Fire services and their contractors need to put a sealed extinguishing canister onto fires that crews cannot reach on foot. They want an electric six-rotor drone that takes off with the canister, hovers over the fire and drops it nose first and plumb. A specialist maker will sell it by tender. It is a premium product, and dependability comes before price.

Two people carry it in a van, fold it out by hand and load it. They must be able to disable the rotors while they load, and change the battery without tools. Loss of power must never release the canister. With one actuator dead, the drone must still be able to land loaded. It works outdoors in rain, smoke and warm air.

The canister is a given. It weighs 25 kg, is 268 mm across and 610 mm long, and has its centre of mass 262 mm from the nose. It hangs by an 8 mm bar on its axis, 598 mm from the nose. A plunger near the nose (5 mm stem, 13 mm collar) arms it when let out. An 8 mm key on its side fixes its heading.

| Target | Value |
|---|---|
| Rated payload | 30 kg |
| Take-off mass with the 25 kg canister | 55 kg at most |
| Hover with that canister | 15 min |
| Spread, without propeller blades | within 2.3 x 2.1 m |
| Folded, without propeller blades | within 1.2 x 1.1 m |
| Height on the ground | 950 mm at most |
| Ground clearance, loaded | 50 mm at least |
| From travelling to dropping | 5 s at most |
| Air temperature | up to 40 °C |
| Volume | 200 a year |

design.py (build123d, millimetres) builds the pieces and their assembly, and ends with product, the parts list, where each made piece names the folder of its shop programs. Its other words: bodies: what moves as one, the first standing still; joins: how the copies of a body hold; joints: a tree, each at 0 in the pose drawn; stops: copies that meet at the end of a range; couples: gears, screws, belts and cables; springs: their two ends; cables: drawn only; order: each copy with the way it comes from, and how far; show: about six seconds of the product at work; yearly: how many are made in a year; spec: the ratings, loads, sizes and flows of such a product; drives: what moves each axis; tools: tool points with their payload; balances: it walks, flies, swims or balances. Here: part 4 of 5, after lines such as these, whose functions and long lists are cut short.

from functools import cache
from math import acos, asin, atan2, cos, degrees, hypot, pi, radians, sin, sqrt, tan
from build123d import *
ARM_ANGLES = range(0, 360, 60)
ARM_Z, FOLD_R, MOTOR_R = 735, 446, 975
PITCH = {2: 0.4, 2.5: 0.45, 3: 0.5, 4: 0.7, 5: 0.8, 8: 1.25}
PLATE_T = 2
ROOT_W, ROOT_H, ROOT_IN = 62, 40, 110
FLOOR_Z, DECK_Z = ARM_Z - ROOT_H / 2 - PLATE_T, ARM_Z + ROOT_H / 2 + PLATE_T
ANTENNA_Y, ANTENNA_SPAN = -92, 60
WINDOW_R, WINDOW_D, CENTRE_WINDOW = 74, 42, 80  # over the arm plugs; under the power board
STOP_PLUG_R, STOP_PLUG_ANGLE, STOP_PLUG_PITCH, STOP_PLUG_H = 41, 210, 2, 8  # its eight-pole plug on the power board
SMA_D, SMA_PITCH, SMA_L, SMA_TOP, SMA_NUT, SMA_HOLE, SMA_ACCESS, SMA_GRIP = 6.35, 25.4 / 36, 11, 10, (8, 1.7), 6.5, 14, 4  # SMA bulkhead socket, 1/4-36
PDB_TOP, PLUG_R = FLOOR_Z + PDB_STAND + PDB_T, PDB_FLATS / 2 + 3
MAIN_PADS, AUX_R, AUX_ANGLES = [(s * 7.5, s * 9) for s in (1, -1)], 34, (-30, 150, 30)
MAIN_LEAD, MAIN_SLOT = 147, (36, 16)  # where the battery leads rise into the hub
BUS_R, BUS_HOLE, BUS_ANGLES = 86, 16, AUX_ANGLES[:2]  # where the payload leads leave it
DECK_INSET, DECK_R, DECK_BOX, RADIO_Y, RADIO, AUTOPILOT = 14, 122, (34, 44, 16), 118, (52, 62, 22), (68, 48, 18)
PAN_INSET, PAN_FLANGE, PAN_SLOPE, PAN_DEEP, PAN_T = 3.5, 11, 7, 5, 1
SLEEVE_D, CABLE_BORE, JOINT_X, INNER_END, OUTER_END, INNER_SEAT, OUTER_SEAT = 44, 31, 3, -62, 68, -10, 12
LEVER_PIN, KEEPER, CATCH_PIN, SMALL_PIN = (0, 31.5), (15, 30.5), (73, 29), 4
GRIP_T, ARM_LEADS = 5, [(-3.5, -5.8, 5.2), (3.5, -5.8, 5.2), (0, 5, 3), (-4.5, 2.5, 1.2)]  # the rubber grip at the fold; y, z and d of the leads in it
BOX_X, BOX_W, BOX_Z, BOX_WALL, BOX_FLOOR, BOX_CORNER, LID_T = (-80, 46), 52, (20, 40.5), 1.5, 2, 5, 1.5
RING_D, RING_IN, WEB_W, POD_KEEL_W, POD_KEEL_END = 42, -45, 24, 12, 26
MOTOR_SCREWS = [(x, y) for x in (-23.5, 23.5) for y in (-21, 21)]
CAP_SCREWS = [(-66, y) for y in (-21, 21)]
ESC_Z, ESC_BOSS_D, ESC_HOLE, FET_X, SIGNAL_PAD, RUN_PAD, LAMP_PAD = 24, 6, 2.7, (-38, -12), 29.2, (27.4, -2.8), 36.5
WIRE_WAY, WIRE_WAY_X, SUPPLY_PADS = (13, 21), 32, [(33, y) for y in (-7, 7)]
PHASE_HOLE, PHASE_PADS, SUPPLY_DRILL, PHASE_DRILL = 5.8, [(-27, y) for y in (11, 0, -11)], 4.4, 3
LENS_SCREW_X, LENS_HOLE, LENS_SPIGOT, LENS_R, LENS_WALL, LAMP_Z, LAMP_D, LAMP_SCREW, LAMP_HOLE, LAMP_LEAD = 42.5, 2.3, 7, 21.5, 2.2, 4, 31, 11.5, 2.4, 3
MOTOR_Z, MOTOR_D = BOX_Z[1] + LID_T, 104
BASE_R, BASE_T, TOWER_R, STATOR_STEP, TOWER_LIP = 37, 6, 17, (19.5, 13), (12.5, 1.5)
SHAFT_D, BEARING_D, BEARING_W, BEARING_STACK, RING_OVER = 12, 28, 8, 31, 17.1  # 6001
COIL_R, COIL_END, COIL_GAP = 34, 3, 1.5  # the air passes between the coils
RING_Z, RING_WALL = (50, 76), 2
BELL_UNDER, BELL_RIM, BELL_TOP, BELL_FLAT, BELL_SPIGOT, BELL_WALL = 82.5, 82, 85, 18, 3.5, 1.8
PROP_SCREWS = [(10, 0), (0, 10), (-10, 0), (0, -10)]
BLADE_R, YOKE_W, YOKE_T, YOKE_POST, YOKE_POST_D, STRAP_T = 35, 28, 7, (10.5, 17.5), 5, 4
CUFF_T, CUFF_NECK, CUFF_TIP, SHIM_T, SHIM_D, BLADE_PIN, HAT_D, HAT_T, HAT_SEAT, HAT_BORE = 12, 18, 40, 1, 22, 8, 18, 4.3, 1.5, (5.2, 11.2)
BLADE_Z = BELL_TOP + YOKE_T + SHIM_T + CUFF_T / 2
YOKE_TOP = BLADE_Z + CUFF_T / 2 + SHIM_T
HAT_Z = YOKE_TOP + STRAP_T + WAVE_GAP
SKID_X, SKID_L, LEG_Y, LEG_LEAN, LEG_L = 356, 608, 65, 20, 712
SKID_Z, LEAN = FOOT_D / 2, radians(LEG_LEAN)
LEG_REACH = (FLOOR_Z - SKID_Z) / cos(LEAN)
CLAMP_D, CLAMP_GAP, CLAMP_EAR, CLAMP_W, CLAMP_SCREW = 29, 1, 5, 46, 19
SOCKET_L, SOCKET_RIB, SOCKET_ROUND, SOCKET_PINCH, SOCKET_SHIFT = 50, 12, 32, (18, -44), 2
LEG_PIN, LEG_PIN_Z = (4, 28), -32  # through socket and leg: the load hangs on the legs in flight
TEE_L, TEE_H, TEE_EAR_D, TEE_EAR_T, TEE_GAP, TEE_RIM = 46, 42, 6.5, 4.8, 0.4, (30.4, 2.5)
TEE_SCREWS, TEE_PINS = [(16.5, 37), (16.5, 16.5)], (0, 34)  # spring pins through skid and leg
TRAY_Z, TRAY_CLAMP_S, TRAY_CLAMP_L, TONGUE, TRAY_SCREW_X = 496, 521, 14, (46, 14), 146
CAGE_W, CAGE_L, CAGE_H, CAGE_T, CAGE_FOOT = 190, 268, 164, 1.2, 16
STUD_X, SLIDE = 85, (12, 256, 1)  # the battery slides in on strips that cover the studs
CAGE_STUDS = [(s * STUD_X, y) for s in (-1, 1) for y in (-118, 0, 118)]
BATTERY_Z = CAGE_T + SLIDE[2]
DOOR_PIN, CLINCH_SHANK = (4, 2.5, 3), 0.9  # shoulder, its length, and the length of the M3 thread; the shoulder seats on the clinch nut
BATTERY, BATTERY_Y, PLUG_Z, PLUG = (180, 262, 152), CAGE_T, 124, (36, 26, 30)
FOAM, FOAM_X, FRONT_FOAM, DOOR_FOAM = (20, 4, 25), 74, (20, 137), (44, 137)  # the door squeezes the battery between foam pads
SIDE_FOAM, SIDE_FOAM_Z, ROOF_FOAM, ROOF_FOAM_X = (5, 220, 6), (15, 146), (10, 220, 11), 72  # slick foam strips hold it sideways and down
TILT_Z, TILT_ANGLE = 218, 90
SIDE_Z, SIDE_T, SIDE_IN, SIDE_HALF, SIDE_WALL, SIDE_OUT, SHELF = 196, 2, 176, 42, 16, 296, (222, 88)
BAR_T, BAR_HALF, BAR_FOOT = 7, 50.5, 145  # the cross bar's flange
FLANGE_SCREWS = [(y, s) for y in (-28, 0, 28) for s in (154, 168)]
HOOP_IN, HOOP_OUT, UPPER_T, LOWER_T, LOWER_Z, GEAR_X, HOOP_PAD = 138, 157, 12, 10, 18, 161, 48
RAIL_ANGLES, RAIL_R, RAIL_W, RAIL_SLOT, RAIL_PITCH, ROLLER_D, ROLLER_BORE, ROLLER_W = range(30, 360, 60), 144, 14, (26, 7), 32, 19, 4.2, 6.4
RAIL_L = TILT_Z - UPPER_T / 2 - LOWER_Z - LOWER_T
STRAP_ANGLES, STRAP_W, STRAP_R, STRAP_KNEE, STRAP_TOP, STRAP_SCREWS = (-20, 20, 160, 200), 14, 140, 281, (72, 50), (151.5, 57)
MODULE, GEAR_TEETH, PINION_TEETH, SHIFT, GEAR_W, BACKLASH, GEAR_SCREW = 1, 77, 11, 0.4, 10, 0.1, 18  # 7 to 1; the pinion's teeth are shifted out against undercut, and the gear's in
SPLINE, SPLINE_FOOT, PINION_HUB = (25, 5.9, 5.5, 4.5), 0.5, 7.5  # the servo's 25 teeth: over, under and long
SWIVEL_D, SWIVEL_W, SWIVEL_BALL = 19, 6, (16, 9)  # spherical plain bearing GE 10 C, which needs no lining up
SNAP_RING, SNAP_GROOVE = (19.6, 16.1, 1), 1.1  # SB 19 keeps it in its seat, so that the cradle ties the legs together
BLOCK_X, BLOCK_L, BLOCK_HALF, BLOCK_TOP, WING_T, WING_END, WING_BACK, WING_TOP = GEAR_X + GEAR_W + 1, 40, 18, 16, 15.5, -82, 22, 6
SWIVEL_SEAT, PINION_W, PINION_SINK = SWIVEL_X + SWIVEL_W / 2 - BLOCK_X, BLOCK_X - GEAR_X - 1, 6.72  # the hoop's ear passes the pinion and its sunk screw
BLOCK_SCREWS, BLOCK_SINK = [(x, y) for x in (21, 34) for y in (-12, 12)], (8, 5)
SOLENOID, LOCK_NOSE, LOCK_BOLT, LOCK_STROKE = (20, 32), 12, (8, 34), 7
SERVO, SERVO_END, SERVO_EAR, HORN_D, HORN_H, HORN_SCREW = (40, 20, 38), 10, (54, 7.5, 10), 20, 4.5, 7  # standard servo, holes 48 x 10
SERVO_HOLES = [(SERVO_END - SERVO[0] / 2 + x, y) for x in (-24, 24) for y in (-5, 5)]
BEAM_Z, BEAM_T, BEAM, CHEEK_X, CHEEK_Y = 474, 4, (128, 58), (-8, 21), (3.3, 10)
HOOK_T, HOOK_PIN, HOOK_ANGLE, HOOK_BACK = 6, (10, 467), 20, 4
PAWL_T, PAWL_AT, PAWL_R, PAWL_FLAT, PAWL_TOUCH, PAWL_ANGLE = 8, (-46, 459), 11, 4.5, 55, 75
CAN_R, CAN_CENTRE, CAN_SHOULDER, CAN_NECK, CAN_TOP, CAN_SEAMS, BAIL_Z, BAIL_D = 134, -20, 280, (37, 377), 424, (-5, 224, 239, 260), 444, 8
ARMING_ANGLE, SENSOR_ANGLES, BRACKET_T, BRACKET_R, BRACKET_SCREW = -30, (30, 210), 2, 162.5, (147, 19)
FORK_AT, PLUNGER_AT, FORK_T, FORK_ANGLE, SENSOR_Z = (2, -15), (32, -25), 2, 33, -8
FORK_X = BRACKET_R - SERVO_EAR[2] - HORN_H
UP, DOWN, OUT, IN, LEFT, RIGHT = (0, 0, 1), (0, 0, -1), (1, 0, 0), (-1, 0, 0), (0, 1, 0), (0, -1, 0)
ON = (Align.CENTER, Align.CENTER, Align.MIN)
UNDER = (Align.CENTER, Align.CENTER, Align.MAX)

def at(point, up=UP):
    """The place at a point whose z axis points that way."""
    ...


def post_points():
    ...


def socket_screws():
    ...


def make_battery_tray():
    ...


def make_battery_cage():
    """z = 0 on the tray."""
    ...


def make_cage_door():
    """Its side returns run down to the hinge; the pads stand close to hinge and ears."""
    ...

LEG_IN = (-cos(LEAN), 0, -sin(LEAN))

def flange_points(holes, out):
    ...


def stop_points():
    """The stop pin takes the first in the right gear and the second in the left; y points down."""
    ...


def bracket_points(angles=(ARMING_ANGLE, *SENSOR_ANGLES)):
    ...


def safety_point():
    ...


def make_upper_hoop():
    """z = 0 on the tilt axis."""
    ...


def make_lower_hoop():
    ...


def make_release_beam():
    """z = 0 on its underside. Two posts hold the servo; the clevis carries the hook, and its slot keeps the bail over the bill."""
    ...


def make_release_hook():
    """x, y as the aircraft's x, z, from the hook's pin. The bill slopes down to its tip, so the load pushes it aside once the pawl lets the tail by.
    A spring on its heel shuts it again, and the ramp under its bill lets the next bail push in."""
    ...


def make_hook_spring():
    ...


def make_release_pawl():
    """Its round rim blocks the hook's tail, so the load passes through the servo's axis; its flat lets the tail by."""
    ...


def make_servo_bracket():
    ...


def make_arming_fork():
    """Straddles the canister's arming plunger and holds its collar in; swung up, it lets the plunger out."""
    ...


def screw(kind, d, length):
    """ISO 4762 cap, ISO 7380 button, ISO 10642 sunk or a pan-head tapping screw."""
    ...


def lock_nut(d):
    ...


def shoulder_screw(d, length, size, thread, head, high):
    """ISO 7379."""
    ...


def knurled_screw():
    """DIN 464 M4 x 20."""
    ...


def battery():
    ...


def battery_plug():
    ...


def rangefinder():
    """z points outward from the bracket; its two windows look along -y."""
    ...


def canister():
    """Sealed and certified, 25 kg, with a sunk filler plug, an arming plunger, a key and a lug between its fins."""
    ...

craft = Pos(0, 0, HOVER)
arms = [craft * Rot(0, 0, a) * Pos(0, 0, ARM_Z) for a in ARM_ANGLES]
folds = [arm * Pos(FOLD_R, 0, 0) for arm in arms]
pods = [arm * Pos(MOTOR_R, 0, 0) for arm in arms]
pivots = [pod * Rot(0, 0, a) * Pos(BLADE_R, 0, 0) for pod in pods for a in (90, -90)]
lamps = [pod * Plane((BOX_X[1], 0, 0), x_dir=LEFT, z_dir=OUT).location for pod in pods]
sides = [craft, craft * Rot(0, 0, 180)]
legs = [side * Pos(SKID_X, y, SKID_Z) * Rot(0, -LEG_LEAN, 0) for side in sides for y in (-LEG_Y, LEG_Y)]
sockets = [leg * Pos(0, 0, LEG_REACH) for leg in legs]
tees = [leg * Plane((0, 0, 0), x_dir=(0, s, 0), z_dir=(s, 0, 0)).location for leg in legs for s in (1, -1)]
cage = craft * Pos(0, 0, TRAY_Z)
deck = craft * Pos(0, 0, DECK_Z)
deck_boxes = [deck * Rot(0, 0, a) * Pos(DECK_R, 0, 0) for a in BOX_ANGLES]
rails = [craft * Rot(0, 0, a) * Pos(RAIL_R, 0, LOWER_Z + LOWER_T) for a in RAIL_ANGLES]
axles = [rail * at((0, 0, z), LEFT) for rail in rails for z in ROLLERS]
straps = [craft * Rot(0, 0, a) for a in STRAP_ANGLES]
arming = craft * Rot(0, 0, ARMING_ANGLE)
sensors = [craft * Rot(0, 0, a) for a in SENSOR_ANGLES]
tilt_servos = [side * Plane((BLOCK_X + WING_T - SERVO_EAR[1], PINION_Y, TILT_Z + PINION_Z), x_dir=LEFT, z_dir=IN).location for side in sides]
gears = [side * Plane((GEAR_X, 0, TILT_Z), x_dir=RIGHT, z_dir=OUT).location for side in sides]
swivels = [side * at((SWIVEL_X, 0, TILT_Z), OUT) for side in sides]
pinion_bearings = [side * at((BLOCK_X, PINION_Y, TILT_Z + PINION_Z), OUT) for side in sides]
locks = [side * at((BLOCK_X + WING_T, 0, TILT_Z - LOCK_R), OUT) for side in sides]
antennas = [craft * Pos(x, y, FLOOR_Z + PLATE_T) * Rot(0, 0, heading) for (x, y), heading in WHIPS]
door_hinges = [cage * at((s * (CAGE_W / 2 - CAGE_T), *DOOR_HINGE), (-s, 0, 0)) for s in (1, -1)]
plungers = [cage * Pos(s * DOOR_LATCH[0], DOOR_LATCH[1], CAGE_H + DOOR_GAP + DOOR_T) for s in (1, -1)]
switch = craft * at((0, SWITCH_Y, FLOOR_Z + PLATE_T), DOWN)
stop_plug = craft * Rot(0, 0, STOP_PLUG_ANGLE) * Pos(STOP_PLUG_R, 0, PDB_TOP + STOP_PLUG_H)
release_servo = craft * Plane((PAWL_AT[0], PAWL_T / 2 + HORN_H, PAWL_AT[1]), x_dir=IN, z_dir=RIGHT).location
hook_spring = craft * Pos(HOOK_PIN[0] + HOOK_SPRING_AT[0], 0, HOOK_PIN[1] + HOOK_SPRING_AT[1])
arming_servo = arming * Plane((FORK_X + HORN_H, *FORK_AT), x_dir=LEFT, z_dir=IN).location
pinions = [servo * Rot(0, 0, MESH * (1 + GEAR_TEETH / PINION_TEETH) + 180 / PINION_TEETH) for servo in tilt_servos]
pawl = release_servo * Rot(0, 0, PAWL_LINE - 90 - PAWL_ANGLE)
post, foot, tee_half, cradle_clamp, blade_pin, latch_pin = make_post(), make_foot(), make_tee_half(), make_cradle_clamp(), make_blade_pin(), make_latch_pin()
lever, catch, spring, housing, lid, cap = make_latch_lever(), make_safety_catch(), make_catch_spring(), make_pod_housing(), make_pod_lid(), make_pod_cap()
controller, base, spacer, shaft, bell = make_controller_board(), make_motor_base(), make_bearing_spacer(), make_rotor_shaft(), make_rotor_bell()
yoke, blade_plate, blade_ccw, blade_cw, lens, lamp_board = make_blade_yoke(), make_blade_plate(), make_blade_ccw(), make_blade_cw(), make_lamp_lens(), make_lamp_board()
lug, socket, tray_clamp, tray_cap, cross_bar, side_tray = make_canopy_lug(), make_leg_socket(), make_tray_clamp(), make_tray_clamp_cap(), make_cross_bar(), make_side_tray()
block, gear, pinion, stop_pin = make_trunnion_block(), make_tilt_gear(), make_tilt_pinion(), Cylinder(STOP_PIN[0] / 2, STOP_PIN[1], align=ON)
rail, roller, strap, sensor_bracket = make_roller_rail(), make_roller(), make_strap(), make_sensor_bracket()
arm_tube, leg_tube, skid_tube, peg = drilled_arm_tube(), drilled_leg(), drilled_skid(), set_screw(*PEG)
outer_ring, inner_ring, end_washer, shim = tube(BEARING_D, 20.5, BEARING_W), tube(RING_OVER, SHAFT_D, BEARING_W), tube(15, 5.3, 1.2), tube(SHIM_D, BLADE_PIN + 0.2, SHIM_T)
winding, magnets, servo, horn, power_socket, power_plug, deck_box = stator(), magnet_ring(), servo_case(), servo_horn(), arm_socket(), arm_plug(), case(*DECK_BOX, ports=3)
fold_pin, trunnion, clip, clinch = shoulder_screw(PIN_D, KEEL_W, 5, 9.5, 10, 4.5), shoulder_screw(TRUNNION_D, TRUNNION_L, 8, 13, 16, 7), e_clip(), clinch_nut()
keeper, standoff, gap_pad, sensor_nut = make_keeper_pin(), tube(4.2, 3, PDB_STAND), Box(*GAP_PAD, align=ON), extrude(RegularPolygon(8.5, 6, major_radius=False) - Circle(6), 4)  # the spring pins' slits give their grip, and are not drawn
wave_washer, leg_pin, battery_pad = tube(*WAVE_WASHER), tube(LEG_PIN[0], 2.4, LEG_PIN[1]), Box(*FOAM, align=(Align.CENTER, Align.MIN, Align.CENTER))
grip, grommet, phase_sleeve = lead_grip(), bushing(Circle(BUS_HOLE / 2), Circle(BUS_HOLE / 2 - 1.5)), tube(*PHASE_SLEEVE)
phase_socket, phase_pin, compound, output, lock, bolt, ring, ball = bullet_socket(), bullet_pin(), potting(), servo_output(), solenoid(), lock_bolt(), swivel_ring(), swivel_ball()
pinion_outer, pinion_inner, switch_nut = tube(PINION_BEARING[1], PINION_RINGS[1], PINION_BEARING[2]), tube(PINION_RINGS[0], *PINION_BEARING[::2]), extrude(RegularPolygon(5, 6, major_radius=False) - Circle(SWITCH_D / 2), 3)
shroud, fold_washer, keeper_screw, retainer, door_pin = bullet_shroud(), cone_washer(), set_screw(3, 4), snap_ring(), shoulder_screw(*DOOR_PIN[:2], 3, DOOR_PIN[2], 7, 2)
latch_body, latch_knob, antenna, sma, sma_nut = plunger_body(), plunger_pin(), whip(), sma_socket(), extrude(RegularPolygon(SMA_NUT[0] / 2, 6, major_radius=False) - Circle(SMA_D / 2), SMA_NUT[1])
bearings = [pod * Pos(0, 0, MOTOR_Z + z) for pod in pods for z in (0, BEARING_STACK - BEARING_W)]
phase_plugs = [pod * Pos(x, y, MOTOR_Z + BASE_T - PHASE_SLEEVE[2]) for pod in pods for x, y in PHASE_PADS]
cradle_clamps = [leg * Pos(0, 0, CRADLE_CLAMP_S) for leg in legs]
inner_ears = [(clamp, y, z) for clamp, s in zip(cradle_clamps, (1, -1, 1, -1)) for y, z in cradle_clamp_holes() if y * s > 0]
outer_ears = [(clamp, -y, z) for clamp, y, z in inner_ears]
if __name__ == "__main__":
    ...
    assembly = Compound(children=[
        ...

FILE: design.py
        *[pod * Pos(0, 0, BOX_Z[1]) * lid for pod in pods],  # Pod lid
        *[pod * Pos(0, 0, MOTOR_Z) * cap for pod in pods],  # Pod cap
        *[pod * Pos(x, y, MOTOR_Z + 2) * screw("cap", 3, 10) for pod in pods for x, y in CAP_SCREWS],  # Pod cap screw
        *[pod * Pos(0, 0, MOTOR_Z) * base for pod in pods],  # Motor base
        *[place * phase_sleeve for place in phase_plugs],  # Phase sleeve
        *[place * phase_pin for place in phase_plugs],  # Phase pin
        *[pod * at((x, y, BOX_Z[0]), DOWN) * screw("cap", 4, 30) for pod in pods for x, y in MOTOR_SCREWS],  # Motor screw
        *[place * outer_ring for place in bearings],  # Bearing outer ring
        *[place * inner_ring for place in bearings],  # Bearing inner ring
        *[pod * Pos(0, 0, MOTOR_Z + BEARING_W) * spacer for pod in pods],  # Bearing spacer
        *[pod * Pos(0, 0, MOTOR_Z + STATOR_STEP[1]) * winding for pod in pods],  # Stator
        *[pod * Pos(0, 0, RING_Z[0]) * magnets for pod in pods],  # Magnet ring
        *[pod * Pos(0, 0, MOTOR_Z) * shaft for pod in pods],  # Rotor shaft
        *[pod * Pos(0, 0, MOTOR_Z - 1.2) * end_washer for pod in pods],  # Shaft washer
        *[pod * at((0, 0, MOTOR_Z - 1.2), DOWN) * screw("button", 5, 10) for pod in pods],  # Shaft screw
        *[pod * Pos(0, 0, BELL_UNDER) * bell for pod in pods],  # Rotor bell
        *[pod * Pos(0, 0, BELL_TOP) * yoke for pod in pods],  # Blade yoke
        *[pod * Pos(x, y, BELL_TOP + YOKE_T) * screw("cap", 4, 14) for pod in pods for x, y in PROP_SCREWS],  # Propeller screw
        *[pod * Pos(0, 0, YOKE_TOP) * blade_plate for pod in pods],  # Blade plate
        *[pivot * Pos(0, 0, BLADE_Z) * blade_ccw for k, pivot in enumerate(pivots) if k % 4 < 2],  # Blade CCW
        *[pivot * Pos(0, 0, BLADE_Z) * blade_cw for k, pivot in enumerate(pivots) if k % 4 >= 2],  # Blade CW
        *[pivot * Pos(0, 0, z) * shim for pivot in pivots for z in (BELL_TOP + YOKE_T, YOKE_TOP - SHIM_T)],  # Blade washer
        *[pivot * Pos(0, 0, YOKE_TOP + STRAP_T) * wave_washer for pivot in pivots],  # Blade wave washer
        *[pivot * Pos(0, 0, HAT_Z) * blade_pin for pivot in pivots],  # Blade pin
        *[pivot * Pos(0, 0, HAT_Z + HAT_T) * screw("sunk", 5, 30) for pivot in pivots],  # Blade screw
        *[lamp * lens for lamp in lamps],  # Lamp lens
        *[lamp * Pos(0, 0, LAMP_Z) * lamp_board for lamp in lamps],  # Lamp board
        *[lamp * at((s * LAMP_SCREW, 0, LAMP_Z), DOWN) * screw("pan", 2.2, 6.5) for lamp in lamps for s in (-1, 1)],  # Lamp screw
        *[pod * at((LENS_SCREW_X, 0, -RING_D / 2), DOWN) * screw("cap", 2, 4) for pod in pods],  # Lens screw
        *[place * socket for place in sockets],  # Leg socket
        *[craft * Pos(x, y, FLOOR_Z + PLATE_T) * screw("cap", 4, 10) for x, y in socket_screws()],  # Socket screw
        *[place * at((SOCKET_RIB / 2, *SOCKET_PINCH), OUT) * screw("cap", 3, 12) for place in sockets],  # Socket pinch screw
        *[leg * leg_tube for leg in legs],  # Leg
        *[place * at((LEG_PIN[1] / 2, 0, LEG_PIN_Z), IN) * leg_pin for place in sockets],  # Leg pin
        *[side * Plane((SKID_X, -SKID_L / 2, SKID_Z), x_dir=-Vector(LEG_IN), z_dir=LEFT).location * skid_tube for side in sides],  # Skid
        *[side * at((SKID_X, s * SKID_L / 2, SKID_Z), (0, -s, 0)) * foot for side in sides for s in (-1, 1)],  # Foot
        *[place * tee_half for place in tees],  # Tee half
        *[place * Pos(x, y, TEE_EAR_T) * screw("pan", 2.2, 9.5) for place in tees for x, y in TEE_SCREWS],  # Tee screw
        *[leg * at((LEG_PIN[1] / 2, 0, z), IN) * leg_pin for leg in legs for z in TEE_PINS],  # Tee pin
        *[leg * Pos(0, 0, TRAY_CLAMP_S) * Rot(0, 0, 180) * tray_clamp for leg in legs],  # Tray clamp
        *[leg * Pos(0, 0, TRAY_CLAMP_S) * tray_cap for leg in legs],  # Tray clamp cap
        *[leg * at((CLAMP_EAR, s * CLAMP_SCREW, TRAY_CLAMP_S), OUT) * screw("cap", 3, 12) for leg in legs for s in (-1, 1)],  # Tray clamp screw
        cage * Pos(0, 0, -PLATE_T) * make_battery_tray(),  # Battery tray-1
        *[side * at((TRAY_SCREW_X, y, TRAY_Z - PLATE_T), DOWN) * screw("button", 4, 12) for side in sides for y in (-LEG_Y, LEG_Y)],  # Tray screw
        cage * make_battery_cage(),  # Battery cage-1
        *[cage * at((x, y, CAGE_T), DOWN) * Cylinder(1.5, 8, align=ON) for x, y in CAGE_STUDS],  # Cage stud
        *[cage * at((x, y, -PLATE_T), DOWN) * lock_nut(3) for x, y in CAGE_STUDS],  # Cage nut
        *[place * clinch for place in door_hinges],  # Door nut
        cage * make_cage_door(),  # Cage door-1
        *[place * at((0, 0, -CLINCH_SHANK - DOOR_PIN[1]), DOWN) * door_pin for place in door_hinges],  # Door screw
        *[place * latch_body for place in plungers],  # Door plunger
        *[place * latch_knob for place in plungers],  # Door plunger pin
        *[cage * Pos(s * FOAM_X, CAGE_T - CAGE_L / 2, z) * battery_pad for s in (-1, 1) for z in FRONT_FOAM],  # Battery pad
        *[cage * Pos(s * FOAM_X, CAGE_T + CAGE_L / 2 - FOAM[1], z) * battery_pad for s in (-1, 1) for z in DOOR_FOAM],  # Battery pad
        *[cage * Pos(s * STUD_X, 0, CAGE_T) * Box(*SLIDE, align=ON) for s in (-1, 1)],  # Slide strip
        *[cage * Pos(s * (CAGE_W / 2 - CAGE_T - SIDE_FOAM[0] / 2), 0, z) * Box(*SIDE_FOAM) for s in (-1, 1) for z in SIDE_FOAM_Z],  # Side strip
        *[cage * Pos(s * ROOF_FOAM_X, 0, CAGE_H - CAGE_T) * Box(*ROOF_FOAM, align=UNDER) for s in (-1, 1)],  # Roof strip
        cage * Pos(0, BATTERY_Y, BATTERY_Z) * battery(),  # Battery-1
        cage * Pos(0, BATTERY_Y + BATTERY[1] / 2, PLUG_Z) * battery_plug(),  # Battery plug-1
        *[place * Rot(0, 0, a) * cradle_clamp for place in cradle_clamps for a in (0, 180)],  # Cradle clamp
        *[place * at((CLAMP_EAR, y, z), OUT) * screw("cap", 3, 16) for place, y, z in outer_ears],  # Cradle clamp screw
        *[place * at((CLAMP_EAR + BAR_T, y, z), OUT) * screw("cap", 3, 25) for place, y, z in inner_ears],  # Cross bar screw
        *[place * at((-CLAMP_EAR, y, z), IN) * lock_nut(3) for place, y, z in outer_ears + inner_ears],  # Cradle clamp nut
        *[side * cross_bar for side in sides],  # Cross bar
        *[side * side_tray for side in sides],  # Side tray
        *[side * at(p, -Vector(LEG_IN)) * screw("cap", 4, 8) for side in sides for p in flange_points(FLANGE_SCREWS, CLAMP_EAR + BAR_T + SIDE_T)],  # Flange screw
        *[side * Pos(BLOCK_X, 0, TILT_Z) * block for side in sides],  # Trunnion block
        *[side * Pos(BLOCK_X + x, y, TILT_Z + BLOCK_TOP - BLOCK_SINK[1]) * screw("cap", 4, 40) for side in sides for x, y in BLOCK_SCREWS],  # Block screw
        *[place * ring for place in swivels],  # Trunnion bearing ring
        *[place * ball for place in swivels],  # Trunnion bearing ball
        *[place * Pos(0, 0, -SWIVEL_W / 2 - SNAP_RING[2]) * retainer for place in swivels],  # Trunnion snap ring
        *[place * Pos(0, 0, SWIVEL_BALL[1] / 2) * trunnion for place in swivels],  # Trunnion
        *[place * gear for place in gears],  # Tilt gear
        *[place * Pos(*p) * stop_pin for place, p in zip(gears, stop_points())],  # Stop pin
        *[place * Pos(s * GEAR_SCREW, 0, GEAR_W) * screw("sunk", 5, 20) for place in gears for s in (-1, 1)],  # Gear screw
        *[place * servo for place in tilt_servos],  # Tilt servo
        *[place * output for place in pinions],  # Tilt servo output
        *[place * Pos(0, 0, SPLINE_FOOT + PINION_HUB) * pinion for place in pinions],  # Tilt pinion
        *[place * pinion_outer for place in pinion_bearings],  # Pinion bearing outer ring
        *[place * pinion_inner for place in pinion_bearings],  # Pinion bearing inner ring
        *[place * Pos(0, 0, SPLINE_FOOT + PINION_HUB + PINION_W) * screw("sunk", 3, 20) for place in pinions],  # Pinion screw
        *[place * at((x, y, -SERVO_EAR[2]), DOWN) * screw("cap", 3, 10) for place in tilt_servos for x, y in SERVO_HOLES],  # Servo screw
        *[release_servo * Pos(x, y, -SERVO_EAR[1]) * screw("cap", 3, 10) for x, y in SERVO_HOLES],  # Servo screw
        *[place * lock for place in locks],  # Lock solenoid
        *[place * bolt for place in locks],  # Lock bolt
        craft * Pos(0, 0, TILT_Z) * make_upper_hoop(),  # Upper hoop-1
        craft * Pos(*safety_point(), TILT_Z + UPPER_T / 2) * knurled_screw(),  # Safety screw-1
        craft * Pos(0, 0, LOWER_Z) * make_lower_hoop(),  # Lower hoop-1
        *[place * rail for place in rails],  # Roller rail
        *[place * Pos(0, 0, RAIL_L + UPPER_T) * screw("cap", 4, 20) for place in rails],  # Upper rail screw
        *[place * at((0, 0, -LOWER_T), DOWN) * screw("cap", 4, 16) for place in rails],  # Lower rail screw
        *[axle * Pos(0, 0, -ROLLER_W / 2) * roller for axle in axles],  # Roller
        *[axle * at((0, 0, -RAIL_W / 2), DOWN) * screw("cap", 4, 20) for axle in axles],  # Roller screw
        *[axle * Pos(0, 0, RAIL_W / 2) * lock_nut(4) for axle in axles],  # Roller nut
        *[place * strap for place in straps],  # Strap
        *[place * Pos(STRAP_SCREWS[0], 0, TILT_Z + UPPER_T / 2 + STRAP_T) * screw("cap", 4, 12) for place in straps],  # Strap foot screw
        *[place * Pos(STRAP_SCREWS[1], 0, BEAM_Z + BEAM_T + STRAP_T) * screw("button", 4, 8) for place in straps],  # Strap head screw
        craft * Pos(0, 0, BEAM_Z) * make_release_beam(),  # Release beam-1
        craft * Plane((HOOK_PIN[0], HOOK_T / 2, HOOK_PIN[1]), x_dir=OUT, z_dir=RIGHT).location * make_release_hook(),  # Release hook-1
        hook_spring * make_hook_spring(),  # Hook spring-1
        craft * at((HOOK_PIN[0], -CHEEK_Y[1], HOOK_PIN[1]), RIGHT) * shoulder_screw(6, 2 * CHEEK_Y[1], 5, 9.5, 10, 4.5),  # Hook pin-1
        craft * at((HOOK_PIN[0], CHEEK_Y[1], HOOK_PIN[1]), LEFT) * lock_nut(5),  # Hook nut-1
        release_servo * servo,  # Release servo-1
        pawl * horn,  # Release servo horn-1
        pawl * Pos(0, 0, HORN_H) * make_release_pawl(),  # Release pawl-1
        *[pawl * Pos(s * HORN_SCREW, 0, HORN_H + PAWL_T) * screw("cap", 3, 12) for s in (-1, 1)],  # Pawl screw
        arming * make_servo_bracket(),  # Servo bracket-1
        *[place * sensor_bracket for place in sensors],  # Sensor bracket
        *[craft * at((x, y, LOWER_Z - BRACKET_T), DOWN) * screw("button", 4, 20) for x, y in bracket_points()],  # Bracket screw
        *[craft * Pos(x, y, LOWER_Z + LOWER_T) * lock_nut(4) for x, y in bracket_points()],  # Bracket nut
        arming_servo * servo,  # Arming servo-1
        arming_servo * horn,  # Arming servo horn-1
        arming * Plane((FORK_X - FORK_T, *FORK_AT), x_dir=LEFT, z_dir=OUT).location * make_arming_fork(),  # Arming fork-1
        *[arming_servo * Pos(s * HORN_SCREW, 0, HORN_H + FORK_T) * screw("button", 3, 6) for s in (-1, 1)],  # Fork screw
        *[arming_servo * Pos(x, y, -SERVO_EAR[1]) * screw("cap", 3, 10) for x, y in SERVO_HOLES],  # Arming servo screw
        *[arming_servo * at((x, y, -SERVO_EAR[2] - BRACKET_T), DOWN) * lock_nut(3) for x, y in SERVO_HOLES],  # Arming servo nut
        sensors[0] * Plane.YZ.offset(BRACKET_R + BRACKET_T).location * Pos(0, SENSOR_Z) * rangefinder(),  # Rangefinder-1
        *[sensors[0] * at((BRACKET_R, s * 13, SENSOR_Z), IN) * screw("button", 3, 6) for s in (-1, 1)],  # Rangefinder screw
        sensors[1] * at((CAN_R + 4, 0, SENSOR_Z), OUT) * Cylinder(6, 40, align=ON),  # Canister sensor-1
        *[sensors[1] * at((x, 0, SENSOR_Z), OUT) * sensor_nut for x in (BRACKET_R - 4, BRACKET_R + BRACKET_T)],  # Sensor nut
        craft * canister(),  # Canister-1
    ])


# ---------------------------------------------------------------- Product

def point(place, *p):
    return [round(v, 3) for v in (place * Pos(*p)).position]


def way(place, direction):
    return [round(v, 5) for v in (place * Pos(*direction)).position - place.position]


def some(name, k=0, count=1):
    """The k-th set of so many copies."""
    return [f"{name}-{k * count + i + 1}" for i in range(count)]


def sets(k, **counts):
    return [copy for name, count in counts.items() for copy in some(name.replace("_", " "), k, count)]


def blade(k, i):
    return f"Blade {('CCW', 'CW')[k % 2]}-{k // 2 * 2 + i + 1}"


def put(copies, place=craft, direction=UP, travel=40):
    return {"put": [copies] if isinstance(copies, str) else copies, "from": way(place, direction), "travel": travel}


def group(name, first, *steps):
    return {"group": name, "steps": [{"put": [first]}, *steps]}


def arm_order(k):
    n, fold, pod, lamp = k + 1, folds[k], pods[k], lamps[k]
    lower, upper = ([f"Bearing outer ring-{i}", f"Bearing inner ring-{i}"] for i in (2 * k + 1, 2 * k + 2))
    (lever_pin, catch_pin), (lever_clip, catch_clip), washers = some("Latch pin", k, 2), some("Latch clip", k, 2), some("Blade washer", k, 4)
    return [
        group(f"bell {n}", f"Rotor bell-{n}", put(f"Magnet ring-{n}", pod, DOWN, 10)),
        group(f"motor {n}", f"Motor base-{n}", put(some("Phase sleeve", k, 3), pod, DOWN, 12), put(some("Phase pin", k, 3), pod, DOWN, 15), put(upper, pod, DOWN), put(f"Bearing spacer-{n}", pod, DOWN), put(lower, pod, DOWN, 25),
              put(f"Stator-{n}"), put(f"Rotor shaft-{n}"), put(f"Shaft washer-{n}", pod, DOWN, 15), put(f"Shaft screw-{n}", pod, DOWN, 25), put(f"@bell {n}", travel=50), put(f"Blade yoke-{n}", travel=10), put(some("Propeller screw", k, 4))),
        group(f"lamp {n}", f"Lamp lens-{n}", put(f"Lamp board-{n}", lamp, DOWN, 20), put(some("Lamp screw", k, 2), lamp, DOWN, 25)),
        group(f"controller {n}", f"Controller board-{n}", put(some("Phase socket", k, 3)), put(some("Phase shroud", k, 3), travel=15)),  # with its leads soldered on; their plugs pass the wire way, the tube and the root
        group(f"pod {n}", f"Pod housing-{n}", put(f"Gap pad-{n}"), put(f"@controller {n}"), put(some("Controller screw", k, 4)), {"put": [f"Potting-{n}"], "in_place": "poured"}, put(f"Pod lid-{n}"), put(f"Pod cap-{n}"), put(some("Pod cap screw", k, 2)),
              put(f"@motor {n}"), put(some("Motor screw", k, 4), pod, DOWN, 85), put(f"@lamp {n}", pod, OUT, 15), put(f"Lens screw-{n}", pod, DOWN, 15)),
        group(f"knuckle {n}", f"Outer sleeve-{n}", put(f"Fold bush-{2 * n - 1}", fold, RIGHT, 30), put(f"Fold bush-{2 * n}", fold, LEFT, 30), put(f"Keeper pin-{n}", fold, RIGHT, 30), put(f"Keeper set screw-{n}", fold, OUT, 10)),
        group(f"fold {n}", f"Inner sleeve-{n}", put(f"Lead grip-{n}", fold, OUT, 20), put(f"@knuckle {n}", fold, OUT, 20), put(f"Fold spring washer-{n}", fold, RIGHT, 20), put(f"Fold pin-{n}", fold, RIGHT, 45), put(f"Fold nut-{n}", fold, LEFT, 20),
              {**put(f"Latch lever-{n}"), "turn": {"at": point(fold, LEVER_PIN[0], 0, LEVER_PIN[1]), "axis": way(fold, RIGHT), "angle": 35}}, put(lever_pin, fold, RIGHT, 35), put(lever_clip, fold, UP, 20),
              put(f"Catch spring-{n}", fold, OUT, 25), put(f"Safety catch-{n}", fold, OUT, 15), put(catch_pin, fold, RIGHT, 35), put(catch_clip, fold, UP, 20)),
        put(f"@fold {n}", fold, OUT, 60), put(f"Root peg-{n}", fold, RIGHT, 15), put(some("Root pinch screw", k, 2), fold, RIGHT),
        put(f"Arm tube-{n}", fold, OUT, 100), put(f"Tube peg-{n}", fold, RIGHT, 15), put(some("Tube pinch screw", k, 2), fold, RIGHT),
        put(f"@pod {n}", pod, OUT, 120), put(some("Pod peg", k, 2), pod, RIGHT, 15), put(some("Pod pinch screw", k, 3), pod, RIGHT),
        {"put": [f"Arm plug-{n}"], "path": [way(pod, (12, 0, 0)), way(pod, (0, 0, 60))]},  # through the window of the deck
        put(washers[::2]), put([blade(k, 0), blade(k, 1)]), put(washers[1::2]), put(f"Blade plate-{n}"), put(some("Blade wave washer", k, 2)), put(some("Blade pin", k, 2)), put(some("Blade screw", k, 2))]


def hub_order():
    posts = len(post_points())
    return [
        {"put": ["Lower plate-1"]}, put(some("Board standoff", 0, 4), craft, DOWN, 15), put([*some("Lower grommet", 0, 2), "Battery lead grommet-1"], travel=10),
        group("power board", "Power board-1", put(some("Arm socket", 0, 6))), put("@power board"), put(some("Power board screw", 0, 4)), put("Rotor stop switch-1"), put("Switch nut-1", craft, DOWN, 25),
        put(some("Antenna socket", 0, 2), travel=15), put(some("Antenna nut", 0, 2), craft, DOWN, 15),
        *[step for k in range(6) for step in (group(f"root {k + 1}", f"Arm root-{k + 1}", put(f"Root collar-{k + 1}", arms[k], IN, 85), put(some("Post", k, 4), travel=45)), put(f"@root {k + 1}", arms[k], OUT, 80))],
        put(some("Post", 6, 4)), put(some("Lower post screw", 0, posts), craft, DOWN), put(some("Canopy lug", 0, 4), travel=50), put("Lower shell-1", craft, DOWN, 70), put(some("Lug screw", 0, 8), craft, DOWN),
        put(some("Leg socket", 0, 4), craft, DOWN), put(some("Socket screw", 0, 12), travel=55), put(some("Antenna", 0, 2), craft, DOWN, 10),
        group("deck", "Upper plate-1", put(some("Upper grommet", 0, 3), travel=10), put(some("Post", posts // 2, 2)), put(some("Antenna screw", 0, 2), craft, DOWN), put("Antenna shelf-1"), put(some("Antenna screw", 1, 2))),
        put("@deck"), put(some("Upper post screw", 0, posts)), put(["Flight controller-1", "Radio-1", "Power module-1", "Bus hub-1", "Satellite receiver-1", *some("Servo regulator", 0, 2)])]


def gear_order():
    steps = []
    for k, leg in enumerate(legs):
        steps += [put(f"Leg-{k + 1}", leg, DOWN), put(f"Leg pin-{k + 1}", leg, OUT, 32), put(f"Socket pinch screw-{k + 1}", leg, OUT, 20), put(f"Tray clamp-{k + 1}", leg, IN, 20), put(f"Tray clamp cap-{k + 1}", leg, OUT, 20), put(some("Tray clamp screw", k, 2), leg, OUT, 20)]
    steps += [group("cage", "Battery cage-1", put("Door nut-1", craft, IN, 10), put("Door nut-2", craft, OUT, 10), put(some("Cage stud", 0, 6), travel=15),
                    put(some("Slide strip", 0, 2), travel=10), put(some("Side strip", 0, 2), craft, OUT, 10), put(some("Side strip", 1, 2), craft, IN, 10), put(some("Roof strip", 0, 2), craft, DOWN, 15),
                    put(some("Battery pad", 0, 4), craft, LEFT, 10), put("Battery tray-1", craft, DOWN), put(some("Cage nut", 0, 6), craft, DOWN)),
              put("@cage", craft, DOWN, 220), put(some("Tray screw", 0, 4), craft, DOWN)]
    for k, leg in enumerate(legs):
        (outer, inner), (out_screws, in_screws) = some("Tee half", k, 2), (some("Tee screw", 2 * k + i, 2) for i in (0, 1))
        steps += [put(f"Skid-{k // 2 + 1}", leg, DOWN)] * (1 - k % 2) + [put(outer, leg, OUT), put(inner, leg, IN), put(out_screws, leg, OUT), put(in_screws, leg, IN)]
        steps += [put(some("Tee pin", k, 2), leg, OUT, 32), put(f"Foot-{k + 1}", leg, LEFT if k % 2 else RIGHT, 55)]
    return steps


def cradle_order():
    steps = [group(f"rail {k + 1}", f"Roller rail-{k + 1}", put(some("Roller", k, 3), rail, OUT, 25), put(some("Roller screw", k, 3), rail, RIGHT), put(some("Roller nut", k, 3), rail, LEFT, 15)) for k, rail in enumerate(rails)]
    steps += [group("release", "Release beam-1", put(["Release servo-1", "Release servo horn-1"], craft, DOWN), put(some("Servo screw", 2, 4), craft, RIGHT), put("Hook spring-1", craft, DOWN), put("Release hook-1", craft, DOWN, 50),
                    put("Hook pin-1", craft, RIGHT), put("Hook nut-1", craft, LEFT, 20), put("Release pawl-1", craft, RIGHT), put(some("Pawl screw", 0, 2), craft, RIGHT)),
              group("arming unit", "Servo bracket-1", put(["Arming servo-1", "Arming servo horn-1"], arming, IN, 50), put(some("Arming servo screw", 0, 4), arming, IN), put(some("Arming servo nut", 0, 4), arming, OUT)),
              group("range unit", "Sensor bracket-1", put("Rangefinder-1", sensors[0], OUT), put(some("Rangefinder screw", 0, 2), sensors[0], IN)),
              group("sensor unit", "Sensor bracket-2", put("Canister sensor-1", sensors[1], OUT, 45), put("Sensor nut-1", sensors[1], IN), put("Sensor nut-2", sensors[1], OUT))]
    cradle = [*[put(f"@rail {k + 1}") for k in range(6)], put(some("Lower rail screw", 0, 6), craft, DOWN), put("@arming unit", craft, DOWN), put("@range unit", craft, DOWN), put("@sensor unit", craft, DOWN),
              put(some("Bracket screw", 0, 6), craft, DOWN), put(some("Bracket nut", 0, 6), travel=15), put("Arming fork-1", arming, IN), put(some("Fork screw", 0, 2), arming, IN), put("Upper hoop-1"), put(some("Upper rail screw", 0, 6)), put("Safety screw-1"),
              put(some("Strap", 0, 4)), put(some("Strap foot screw", 0, 4)), put("@release", craft, DOWN, 60), put(some("Strap head screw", 0, 4))]
    for k, side in enumerate(sides):
        n = k + 1
        steps += [group(f"bar {n}", f"Cross bar-{n}", put(f"Side tray-{n}"), put(some("Flange screw", k, 6), legs[2 * k], OUT)),
                  group(f"drive {n}", f"Trunnion block-{n}", put(sets(k, Trunnion_bearing_ring=1, Trunnion_bearing_ball=1), side, IN), put(f"Trunnion snap ring-{n}", side, IN, 10), put(sets(k, Pinion_bearing_outer_ring=1, Pinion_bearing_inner_ring=1), side, IN),
                        put(sets(k, Tilt_servo=1, Tilt_servo_output=1), side, OUT), put(some("Servo screw", k, 4), side, OUT), put(f"Tilt pinion-{n}", side, IN), put(f"Pinion screw-{n}", side, IN),
                        put(sets(k, Lock_solenoid=1, Lock_bolt=1), side, OUT, 35), put(f"@bar {n}", side, OUT, 60), put(some("Block screw", k, 4), travel=50)),
                  group(f"gear {n}", f"Tilt gear-{n}", put(f"Stop pin-{n}", side, OUT, 15))]
        cradle += [put(f"@gear {n}", side, OUT), put(some("Gear screw", k, 2), side, OUT), put(f"@drive {n}", side, OUT), put(f"Trunnion-{n}", side, OUT, 70)]
    steps += [group("cradle", "Lower hoop-1", *cradle), put("@cradle", craft, DOWN, 520)]
    for k, side in enumerate(sides):
        leg, clamps = legs[2 * k], some("Cradle clamp", k, 4)
        steps += [{"put": clamps[::2], "path": [way(leg, (0, 0, -35)), way(leg, (30, 0, 0))]}, put(clamps[1::2], leg, IN, 15), put(some("Cradle clamp screw", k, 4) + some("Cross bar screw", k, 4), leg, OUT),
                  put(some("Cradle clamp nut", k, 4) + some("Cradle clamp nut", k + 2, 4), leg, IN, 15)]
    return steps

def lead(d, colour, *stations):
    """A cable through (body, place, point, direction) stations."""
    return {"d": d, "finish": f"{colour} rubber", "through": [[body, point(place, *p), way(place, Vector(*heading).normalized())] for body, place, p, heading in stations]}


def arm_leads(k):
    arm, pod, body, fixed, (*supply, (_, high, thin), (*aside, fine)) = arms[k], pods[k], f"arm {k + 1}", "frame", ARM_LEADS

    def run(y, z):
        """Three loose turns in the tube give the slack for the fold."""
        start = degrees(atan2(z, y))
        coil = [(body, arm * Rot(start + 90 * i, 0, 0), (FOLD_R + 80 + 27 * i, 10, 0), (1, 0, 0.58)) for i in range(13)]
        return [(fixed, arm, (ROOT_IN, y, z), OUT), (fixed, arm, (FOLD_R + INNER_SEAT + GRIP_T, y, z), OUT), (body, arm, (FOLD_R + 30, y, z), OUT), *coil, (body, pod, (-60, y, z), OUT)]

    leads = [lead(d, colour, (fixed, arm, (PLUG_R + 14, side, low), OUT), *run(side, low), (body, pod, (x - 20, y, low), OUT), (body, pod, (x, y, 15), UP), (body, pod, (x, y, ESC_Z), UP))
             for (side, low, d), (x, y), colour in zip(supply, SUPPLY_PADS, ("red", "black"))]
    edge = AUTOPILOT[1] / 2 if k % 3 == 0 else AUTOPILOT[0] / 2 / sin(radians(60))
    leads += [lead(thin, "grey", (fixed, arm, (edge, 0, 31), OUT), (fixed, arm, (WINDOW_R, 0, 21), (1, 0, -0.7)), *run(0, high), (body, pod, (SIGNAL_PAD - 12, 0, high), OUT), (body, pod, (SIGNAL_PAD, 0, 17), UP), (body, pod, (SIGNAL_PAD, 0, ESC_Z), UP))]
    turn = (ARM_ANGLES[k] - STOP_PLUG_ANGLE + 180) % 360 - 180  # the run core leaves the stop plug by the shorter way round the power board
    hand, rank = (1 if turn > 0 else -1), abs(turn) // ARM_ANGLES.step
    ring = [(fixed, craft * Rot(0, 0, STOP_PLUG_ANGLE + hand * a), (PLUG_R + 5 - 2 * rank, 0, FLOOR_Z + 29), (a + 30 > abs(turn), hand, 0)) for a in range(15, abs(turn), 30)]
    leads += [lead(fine, "orange", (fixed, stop_plug, (0, hand * (3.5 - rank) * STOP_PLUG_PITCH, 0), UP), *ring, *run(*aside), (body, pod, (RUN_PAD[0] - 10, *aside), OUT), (body, pod, (RUN_PAD[0] + 0.5, RUN_PAD[1], 17), UP), (body, pod, (*RUN_PAD, ESC_Z), UP))]
    leads += [lead(1, colour, (body, pod, (LAMP_PAD + s, 0, ESC_Z), DOWN), (body, pod, (LAMP_PAD + s / 2, s, 11), DOWN), (body, pod, (LAMP_PAD + 8, s, LAMP_LEAD), OUT), (body, pod, (BOX_X[1] + LAMP_Z, s, LAMP_LEAD), OUT))
              for s, colour in ((-1.8, "red"), (1.8, "black"))]
    return leads + [lead(3.6, colour, (body, pod, (x, y, MOTOR_Z + BASE_T), UP), (body, pod, (x, y, MOTOR_Z + STATOR_STEP[1] - COIL_END), UP)) for (x, y), colour in zip(PHASE_PADS, ("blue", "yellow", "orange"))]


def hub_leads():
    f, near, port = "frame", DECK_R - DECK_BOX[0] / 2 - DECK_R, DECK_BOX[2] / 2
    back = BATTERY_Y + BATTERY[1] / 2 + PLUG[1]  # the battery leads leave their plug in a loop
    leads = [lead(8.5, colour, (f, cage, (x, back, PLUG_Z), LEFT), (f, cage, (x, back + 30, PLUG_Z + 30), UP), (f, cage, (x, back + 10, PLUG_Z + 58), (0, -1, 0.5)), (f, craft, (x, MAIN_LEAD, FLOOR_Z - PAN_DEEP), UP),
                  (f, craft, (x, MAIN_LEAD, FLOOR_Z + PLATE_T + 1), UP), (f, craft, (x, MAIN_LEAD - 32, FLOOR_Z + 34), RIGHT), (f, craft, (x, y + 34, FLOOR_Z + 35), RIGHT), (f, craft, (x, y, PDB_TOP), (0, -0.3, -1))) for (x, y), colour in zip(MAIN_PADS, ("red", "black"))]
    for box in deck_boxes[:3]:
        leads += [lead(3.5, "red", (f, box, (AUX_R - DECK_R, 0, PDB_TOP - DECK_Z), UP), (f, box, (48 - DECK_R, 3.5, -18), OUT), (f, box, (BUS_R - DECK_R - 14, 3.5, -18), OUT), (f, box, (BUS_R - DECK_R, 3.5, -4), UP), (f, box, (near, 6, port), OUT))]
    leads += [lead(3, "white", (f, box, (29 - DECK_R + 4, -12, port), OUT), (f, box, (near, -12, port), OUT)) for box in deck_boxes]
    leads += [lead(3.5, "red", (f, deck_boxes[0], (-10, 0, DECK_BOX[2]), (-1, 0, 1)), (f, deck_boxes[0], (-45, 0, 26), IN), (f, deck_boxes[1], (-45, 0, 26), OUT), (f, deck_boxes[1], (-10, 0, DECK_BOX[2]), (1, 0, -1))),
              lead(3, "white", (f, switch, (0, 0, -15), DOWN), (f, deck, (-4, ANTENNA_Y - 25, -10), LEFT), (f, deck, (-24, -42, -8), (-0.4, 1, 0)), (f, stop_plug, (0, 0, 0), DOWN))]
    front, jack = RADIO_Y - RADIO[0] / 2, RADIO[2] / 2  # the coaxial leads go down through a window of the deck, and round the nearest root
    leads += [lead(2, "brown", (f, deck, (-21, front, jack), RIGHT), (f, deck, (-27, 70, -1), DOWN), (f, deck, (-21, 88, -15), LEFT), (f, deck, (-22, 116, -20), (-0.3, 1, 0)), (f, antennas[0], (0, 0, SMA_TOP), DOWN)),
              lead(2, "brown", (f, deck, (-7, front, jack), RIGHT), (f, deck, (-18, 62, jack), (-1, -0.8, 0)), (f, deck, (-40, 53, -1), (-1, 0, -1)), (f, deck, (-86, 65, -16), (-1, 0.8, 0)), (f, deck, (-101, 90, -20), (-0.4, 1, 0)), (f, antennas[1], (0, 0, SMA_TOP), DOWN))]
    return leads + [lead(3, "white", (f, deck, (0, AUTOPILOT[0] / 2, 10), LEFT), (f, deck, (0, RADIO_Y - RADIO[0] / 2, 10), LEFT)),
                    lead(3, "black", (f, deck, (12, -AUTOPILOT[0] / 2, 10), RIGHT), (f, deck, (14, -52, 30), UP), (f, deck, (14, ANTENNA_Y + 17, ROOT_H + PLATE_T + 5), RIGHT))]


def payload_leads():
    f, c, leads = "frame", "cradle", []
    for side, box, leg, servo, lock in zip(sides, deck_boxes, legs[::2], tilt_servos, locks):
        leads += [lead(4, "black", (f, box, (-DECK_BOX[0] / 2, -3.5, DECK_BOX[2] / 2), IN), (f, box, (BUS_R - DECK_R, -3.5, -1), DOWN), (f, box, (BUS_R - DECK_R, -3.5, -54), DOWN), (f, leg, (-14, 17, LEG_REACH - 70), (0.25, 0, -1)),
                       (f, leg, (-16, 16, TRAY_CLAMP_S), DOWN), (f, leg, (-14, 12, 280), DOWN), (f, side, (240, -54, 226), (-0.3, 0, -1)), (f, servo, (-10, 0, -SERVO[2]), UP)),
                  lead(2.5, "black", (f, box, (-DECK_BOX[0] / 2, 1, DECK_BOX[2] / 2), IN), (f, box, (BUS_R - DECK_R + 4, 0, -1), DOWN), (f, box, (BUS_R - DECK_R + 4, 0, -54), DOWN), (f, leg, (-11, 19, LEG_REACH - 70), (0.25, 0, -1)),
                       (f, leg, (-19.5, 16, TRAY_CLAMP_S), DOWN), (f, leg, (-17.5, 12, 280), DOWN), (f, side, (246, -54, 226), DOWN), (f, side, (246, -51, 180), (0, 0.2, -1)), (f, side, (242, -28, 167), (-0.2, 1, 0)), (f, lock, (0, 0, SOLENOID[1]), DOWN))]
    loop = lambda k, y: [(f, tilt_servos[k], (y - 8, -SERVO[1] / 2, -25), RIGHT), (f, sides[k], (190, y - 35, 262), (-1, 0.4, 0)), (c, sides[k], (160, y - 28, 256), (-0.3, -0.5, -1))]
    down = lambda place, y: [(c, place, (HOOP_OUT + 2, y, TILT_Z), DOWN), (c, place, (RAIL_R + 9, y / 2, 170), DOWN), (c, place, (RAIL_R + 9, y / 2, 70), DOWN), (c, place, (HOOP_OUT + 3, y, 34), (0.5, 0, -1))]
    return leads + [
        lead(3, "black", *loop(0, 0), *down(arming, 14), (c, arming_servo, (-10, -SERVO[1] / 2, -25), LEFT)),
        lead(3, "black", (c, arming_servo, (0, -SERVO[1] / 2, -30), RIGHT), (c, craft, (172, -40, 24), (0.25, 1, 0)), (c, craft, (172, 40, 24), (-0.25, 1, 0)), (c, sensors[0], (178, 0, SENSOR_Z + 14), DOWN)),
        lead(3, "black", (f, tilt_servos[1], (-2, -SERVO[1] / 2, -25), RIGHT), (f, sides[1], (190, -28, 268), (-1, 0.3, 0)), (c, straps[2], (146, 0, STRAP_KNEE + 3), (-0.33, 0, 1)), (c, straps[2], (88, 0, 452), (-0.33, 0, 1)),
             (c, craft, (-72, 48, 470), (1, 0.3, -0.3)), (c, release_servo, (SERVO_END, 0, -32), IN)),
        lead(3, "black", (f, tilt_servos[1], (-18, -SERVO[1] / 2, -25), RIGHT), (f, sides[1], (190, -45, 264), (-1, 0.6, 0.1)), (c, sides[1], (157, 30, 262), (-0.3, 1, -0.5)), *down(sensors[1], 14), (c, sensors[1], (CAN_R + 38, 0, SENSOR_Z + 6), DOWN))]


BLACK, BRIGHT, CARBON, NYLON = "#262728 anodised aluminium", "aluminium", "#77777d plastic", "#2e2f2e plastic"
AL, HARD_AL, SHEET_AL, FILLED = "aluminium 6061-T6", "aluminium 7075-T6", "aluminium 5052-H32", "PA6-GF30"
MADE = {
    "Lower plate": (HARD_AL, BLACK), "Upper plate": (HARD_AL, BLACK), "Antenna shelf": (HARD_AL, BLACK), "Canopy": ("ASA", "#c0272a plastic"), "Lower shell": ("ASA", "#c0272a plastic"), "Post": (AL, BLACK), "Canopy lug": (AL, BLACK),
    "Power board": ("FR4", "green plastic"), "Arm root": ("aluminium A356", "#77777d paint"), "Root collar": ("silicone", "#c0272a rubber"), "Inner sleeve": (AL, BLACK), "Outer sleeve": (AL, BLACK), "Fold bush": ("phosphor bronze", "bronze"),
    "Latch lever": (HARD_AL, BLACK), "Safety catch": (HARD_AL, BLACK), "Catch spring": ("stainless steel 304", "stainless steel"), "Latch pin": ("stainless steel 303", "stainless steel"), "Keeper pin": ("stainless steel 303", "stainless steel"),
    "Pod housing": (AL, BLACK), "Controller board": ("FR4", "green plastic"), "Pod lid": (SHEET_AL, BLACK), "Pod cap": (FILLED, NYLON), "Motor base": (AL, BLACK), "Bearing spacer": (AL, BRIGHT), "Rotor shaft": ("stainless steel 420", "stainless steel"),
    "Rotor bell": (AL, BLACK), "Blade yoke": (HARD_AL, BLACK), "Blade plate": (HARD_AL, BLACK), "Blade CCW": (FILLED, NYLON), "Blade CW": (FILLED, NYLON), "Blade pin": (HARD_AL, BLACK), "Lamp lens": ("PC", "clear"), "Lamp board": ("FR4", "white plastic"),
    "Leg socket": (AL, BLACK), "Foot": ("rubber EPDM", "#48484a rubber"), "Tee half": (FILLED, NYLON), "Tray clamp": (AL, BLACK), "Tray clamp cap": (AL, BLACK), "Battery tray": (HARD_AL, BLACK), "Battery cage": (SHEET_AL, BLACK), "Cage door": (SHEET_AL, BLACK),
    "Cradle clamp": (AL, BRIGHT), "Cross bar": (AL, BRIGHT), "Side tray": (SHEET_AL, "#b5b0a3 anodised aluminium"), "Trunnion block": (AL, BRIGHT), "Tilt gear": (HARD_AL, "#55565a anodised aluminium"), "Tilt pinion": ("stainless steel 420", "stainless steel"),
    "Upper hoop": (AL, BRIGHT), "Lower hoop": (AL, BRIGHT), "Roller rail": (AL, BRIGHT), "Roller": ("acetal (POM)", "#3c4046 plastic"), "Strap": (SHEET_AL, BRIGHT), "Release beam": (AL, BRIGHT),
    "Release hook": ("stainless steel 420", "stainless steel"), "Hook spring": ("stainless steel 304", "stainless steel"), "Release pawl": ("stainless steel 420", "stainless steel"), "Servo bracket": (SHEET_AL, BLACK), "Sensor bracket": (SHEET_AL, BRIGHT), "Arming fork": (SHEET_AL, BRIGHT)}
# Every screw in tapped metal is locked: by threadlocker, or by a nylon patch where it meets ASA or polycarbonate. Only those that spin are listed as glued
STANDARD = {
    "ISO7380 M4x10": ["Lower post screw", "Antenna screw"], "ISO4762 M4x10": ["Upper post screw", "Socket screw"], "STANDOFF M3x10": ["Board standoff"], "ISO7380 M3x8": ["Power board screw"], "STUD M3x8": ["Cage stud"],
    "ISO7380 M3x10": ["Lug screw", "Canopy screw"], "ISO7380 M4x20": ["Root pinch screw", "Tube pinch screw", "Bracket screw"], "ISO7040 M5": ["Fold nut", "Hook nut"], "DIN6799 3.2": ["Latch clip"],
    "ISO7380 M4x12": ["Pod pinch screw", "Tray screw"], "ISO4762 M2.5x6": ["Controller screw"], "ISO4762 M3x10": ["Pod cap screw", "Servo screw", "Arming servo screw"], "ISO4762 M4x30": ["Motor screw"],
    "BEARING 6001": ["Bearing outer ring", "Bearing inner ring"], "ISO7380 M5x10": ["Shaft screw"], "ISO4762 M4x14": ["Propeller screw"], "ISO4762 M4x16": ["Lower rail screw"], "ISO10642 M5x30": ["Blade screw"], "TAPPING 2.2x6.5": ["Lamp screw"], "ISO4762 M2x4": ["Lens screw"], "DIN137 M8": ["Blade wave washer"],
    "ISO4762 M3x12": ["Socket pinch screw", "Tray clamp screw", "Pawl screw"], "TAPPING 2.2x9.5": ["Tee screw"], "ISO10511 M3": ["Cage nut", "Cradle clamp nut", "Arming servo nut"], "CLINCH M3": ["Door nut"], "ISO4026 M3x4": ["Keeper set screw"],
    "ISO4762 M3x16": ["Cradle clamp screw"], "ISO4762 M3x25": ["Cross bar screw"], "ISO4762 M4x8": ["Flange screw"], "ISO7380 M4x8": ["Strap head screw"], "ISO10642 M5x20": ["Gear screw"], "ISO4762 M4x20": ["Upper rail screw", "Roller screw"],
    "ISO10511 M4": ["Roller nut", "Bracket nut"], "ISO4762 M4x12": ["Strap foot screw"], "ISO7380 M3x6": ["Fork screw", "Rangefinder screw"], "ISO4026 M5x5": ["Root peg", "Tube peg", "Pod peg"], "ISO4035 M6x0.75": ["Switch nut"],
    "ISO4762 M4x40": ["Block screw"], "ISO2338 6x16": ["Stop pin"], "BEARING 609": ["Pinion bearing outer ring", "Pinion bearing inner ring"], "ISO10642 M3x20": ["Pinion screw"]}

STAINLESS = ["Root pinch screw", "Tube pinch screw", "Fold nut", "Cradle clamp screw", "Keeper set screw", "Cradle clamp nut", "Flange screw", "Block screw", "Gear screw", "Pinion screw", "Servo screw", "Pawl screw", "Hook nut",
             "Upper rail screw", "Lower rail screw", "Roller screw", "Roller nut", "Strap foot screw", "Strap head screw", "Bracket screw", "Bracket nut", "Fork screw", "Arming servo screw", "Arming servo nut", "Rangefinder screw",
             "Root peg", "Tube peg", "Pod peg", "Switch nut", "Stop pin"]


def bought(name, material, finish, grams, *threads, **more):
    return {"bought": name, "material": material, "finish": finish, "grams": grams, **({"threads": list(threads)} if threads else {}), **more}


def thread(male, d, start, end, pitch=None):
    return {"male": male, "d": d, "pitch": pitch or PITCH[d], "from": list(start), "to": list(end)}


def servo_pieces(name, sold_as, grams):
    return {name: bought(sold_as, "aluminium", "#4a4442 paint", grams), f"{name} horn": bought(sold_as, "aluminium", BRIGHT, 5, *[thread(False, 3, (s * HORN_SCREW, 0, HORN_H), (s * HORN_SCREW, 0, 0.5)) for s in (-1, 1)])}


MOTOR = "frameless outrunner motor 9216, 36 slots, 40 poles, 85 rpm/V, 52 V 3300 W"
TILT_SERVO = "brushless steel-gear bus servo 15 V, 2.5 N m rated, 8 N m stall, 210 degrees/s at rated load, with a multi-turn encoder"
LOCK = "solenoid bolt 15 V 1 A, 8 mm bolt, 7 mm stroke, shot by its spring, M12 x 1 nose"
SWIVEL = "spherical plain bearing GE 10 C"
DOOR_CATCH = "self-clinching spring plunger, 5 mm pin, 5 mm stroke; a quarter turn of its knob keeps it drawn"
BOUGHT = {
    "Arm tube": bought("carbon fibre tube 38 x 35, cut to 544 and cross-drilled", "carbon fibre", CARBON, 145), "Leg": bought("carbon fibre tube 24 x 21, cut to 712, coped and cross-drilled", "carbon fibre", CARBON, 115), "Skid": bought("carbon fibre tube 24 x 21, cut to 608 and cross-drilled", "carbon fibre", CARBON, 99),
    "Stator": bought(MOTOR, "steel", "copper", 370), "Magnet ring": bought(MOTOR, "steel", "#262728 paint", 215), "Shaft washer": bought("large washer DIN 9021 M5", "stainless steel 304", "stainless steel", 1.5),
    "Blade washer": bought("PTFE washer 8.2 x 22 x 1", "PTFE", "black plastic", 0.7), "Gap pad": bought("thermal gap pad 40 x 31 x 2.5, 6 W/mK", "silicone", "grey rubber", 8),
    "Potting": bought("two-part silicone potting compound", "silicone", "black rubber", 22), "Phase socket": bought("4 mm bullet socket for boards, 100 A peak", "brass", "gold", 0.8), "Phase pin": bought("4 mm bullet pin with solder cup, 100 A peak", "brass", "gold", 1.6),
    **{name: bought("rubber grommet for a 16 mm hole", "rubber", "black rubber", 0.5) for name in ("Lower grommet", "Upper grommet")},
    "Battery lead grommet": bought("oval rubber grommet 36 x 16 for two 8.5 mm leads", "rubber", "black rubber", 3), "Phase sleeve": bought("silicone sleeve 4 x 6, cut to 11", "silicone", "black rubber", 0.2),
    "Lead grip": bought("slit four-hole rubber cable grommet for a 31 mm bore", "rubber", "black rubber", 3), "Phase shroud": bought("insulating shroud for a 4 mm bullet socket", "PA6", "black plastic", 0.4),
    "Fold spring washer": bought("conical spring washer DIN 6796 6", "spring steel", "blackened steel", 1.4), "Trunnion snap ring": bought("snap ring for bores SB 19", "stainless spring steel 301", "stainless steel", 0.7, flexible=True),
    "Door screw": bought("low-head shoulder screw 4 x 2.5 M3", "stainless steel 303", "stainless steel", 0.9, thread(True, 3, (0, 0, -DOOR_PIN[1]), (0, 0, -sum(DOOR_PIN[1:])))),
    "Door plunger": bought(DOOR_CATCH, "stainless steel 303", "stainless steel", 4), "Door plunger pin": bought(DOOR_CATCH, "stainless steel 303", "black plastic", 4),
    "Antenna": bought("2.4 GHz half-wave whip antenna with elbow and SMA plug", "TPE", "black plastic", 9, thread(False, SMA_D, (0, 0, 0), (0, 0, -SMA_GRIP), SMA_PITCH)),
    "Antenna socket": bought("SMA bulkhead socket on a 50 Ohm coaxial lead with MMCX plug", "brass", "gold", 3, thread(True, SMA_D, (0, 0, 0), (0, 0, -SMA_L), SMA_PITCH)),
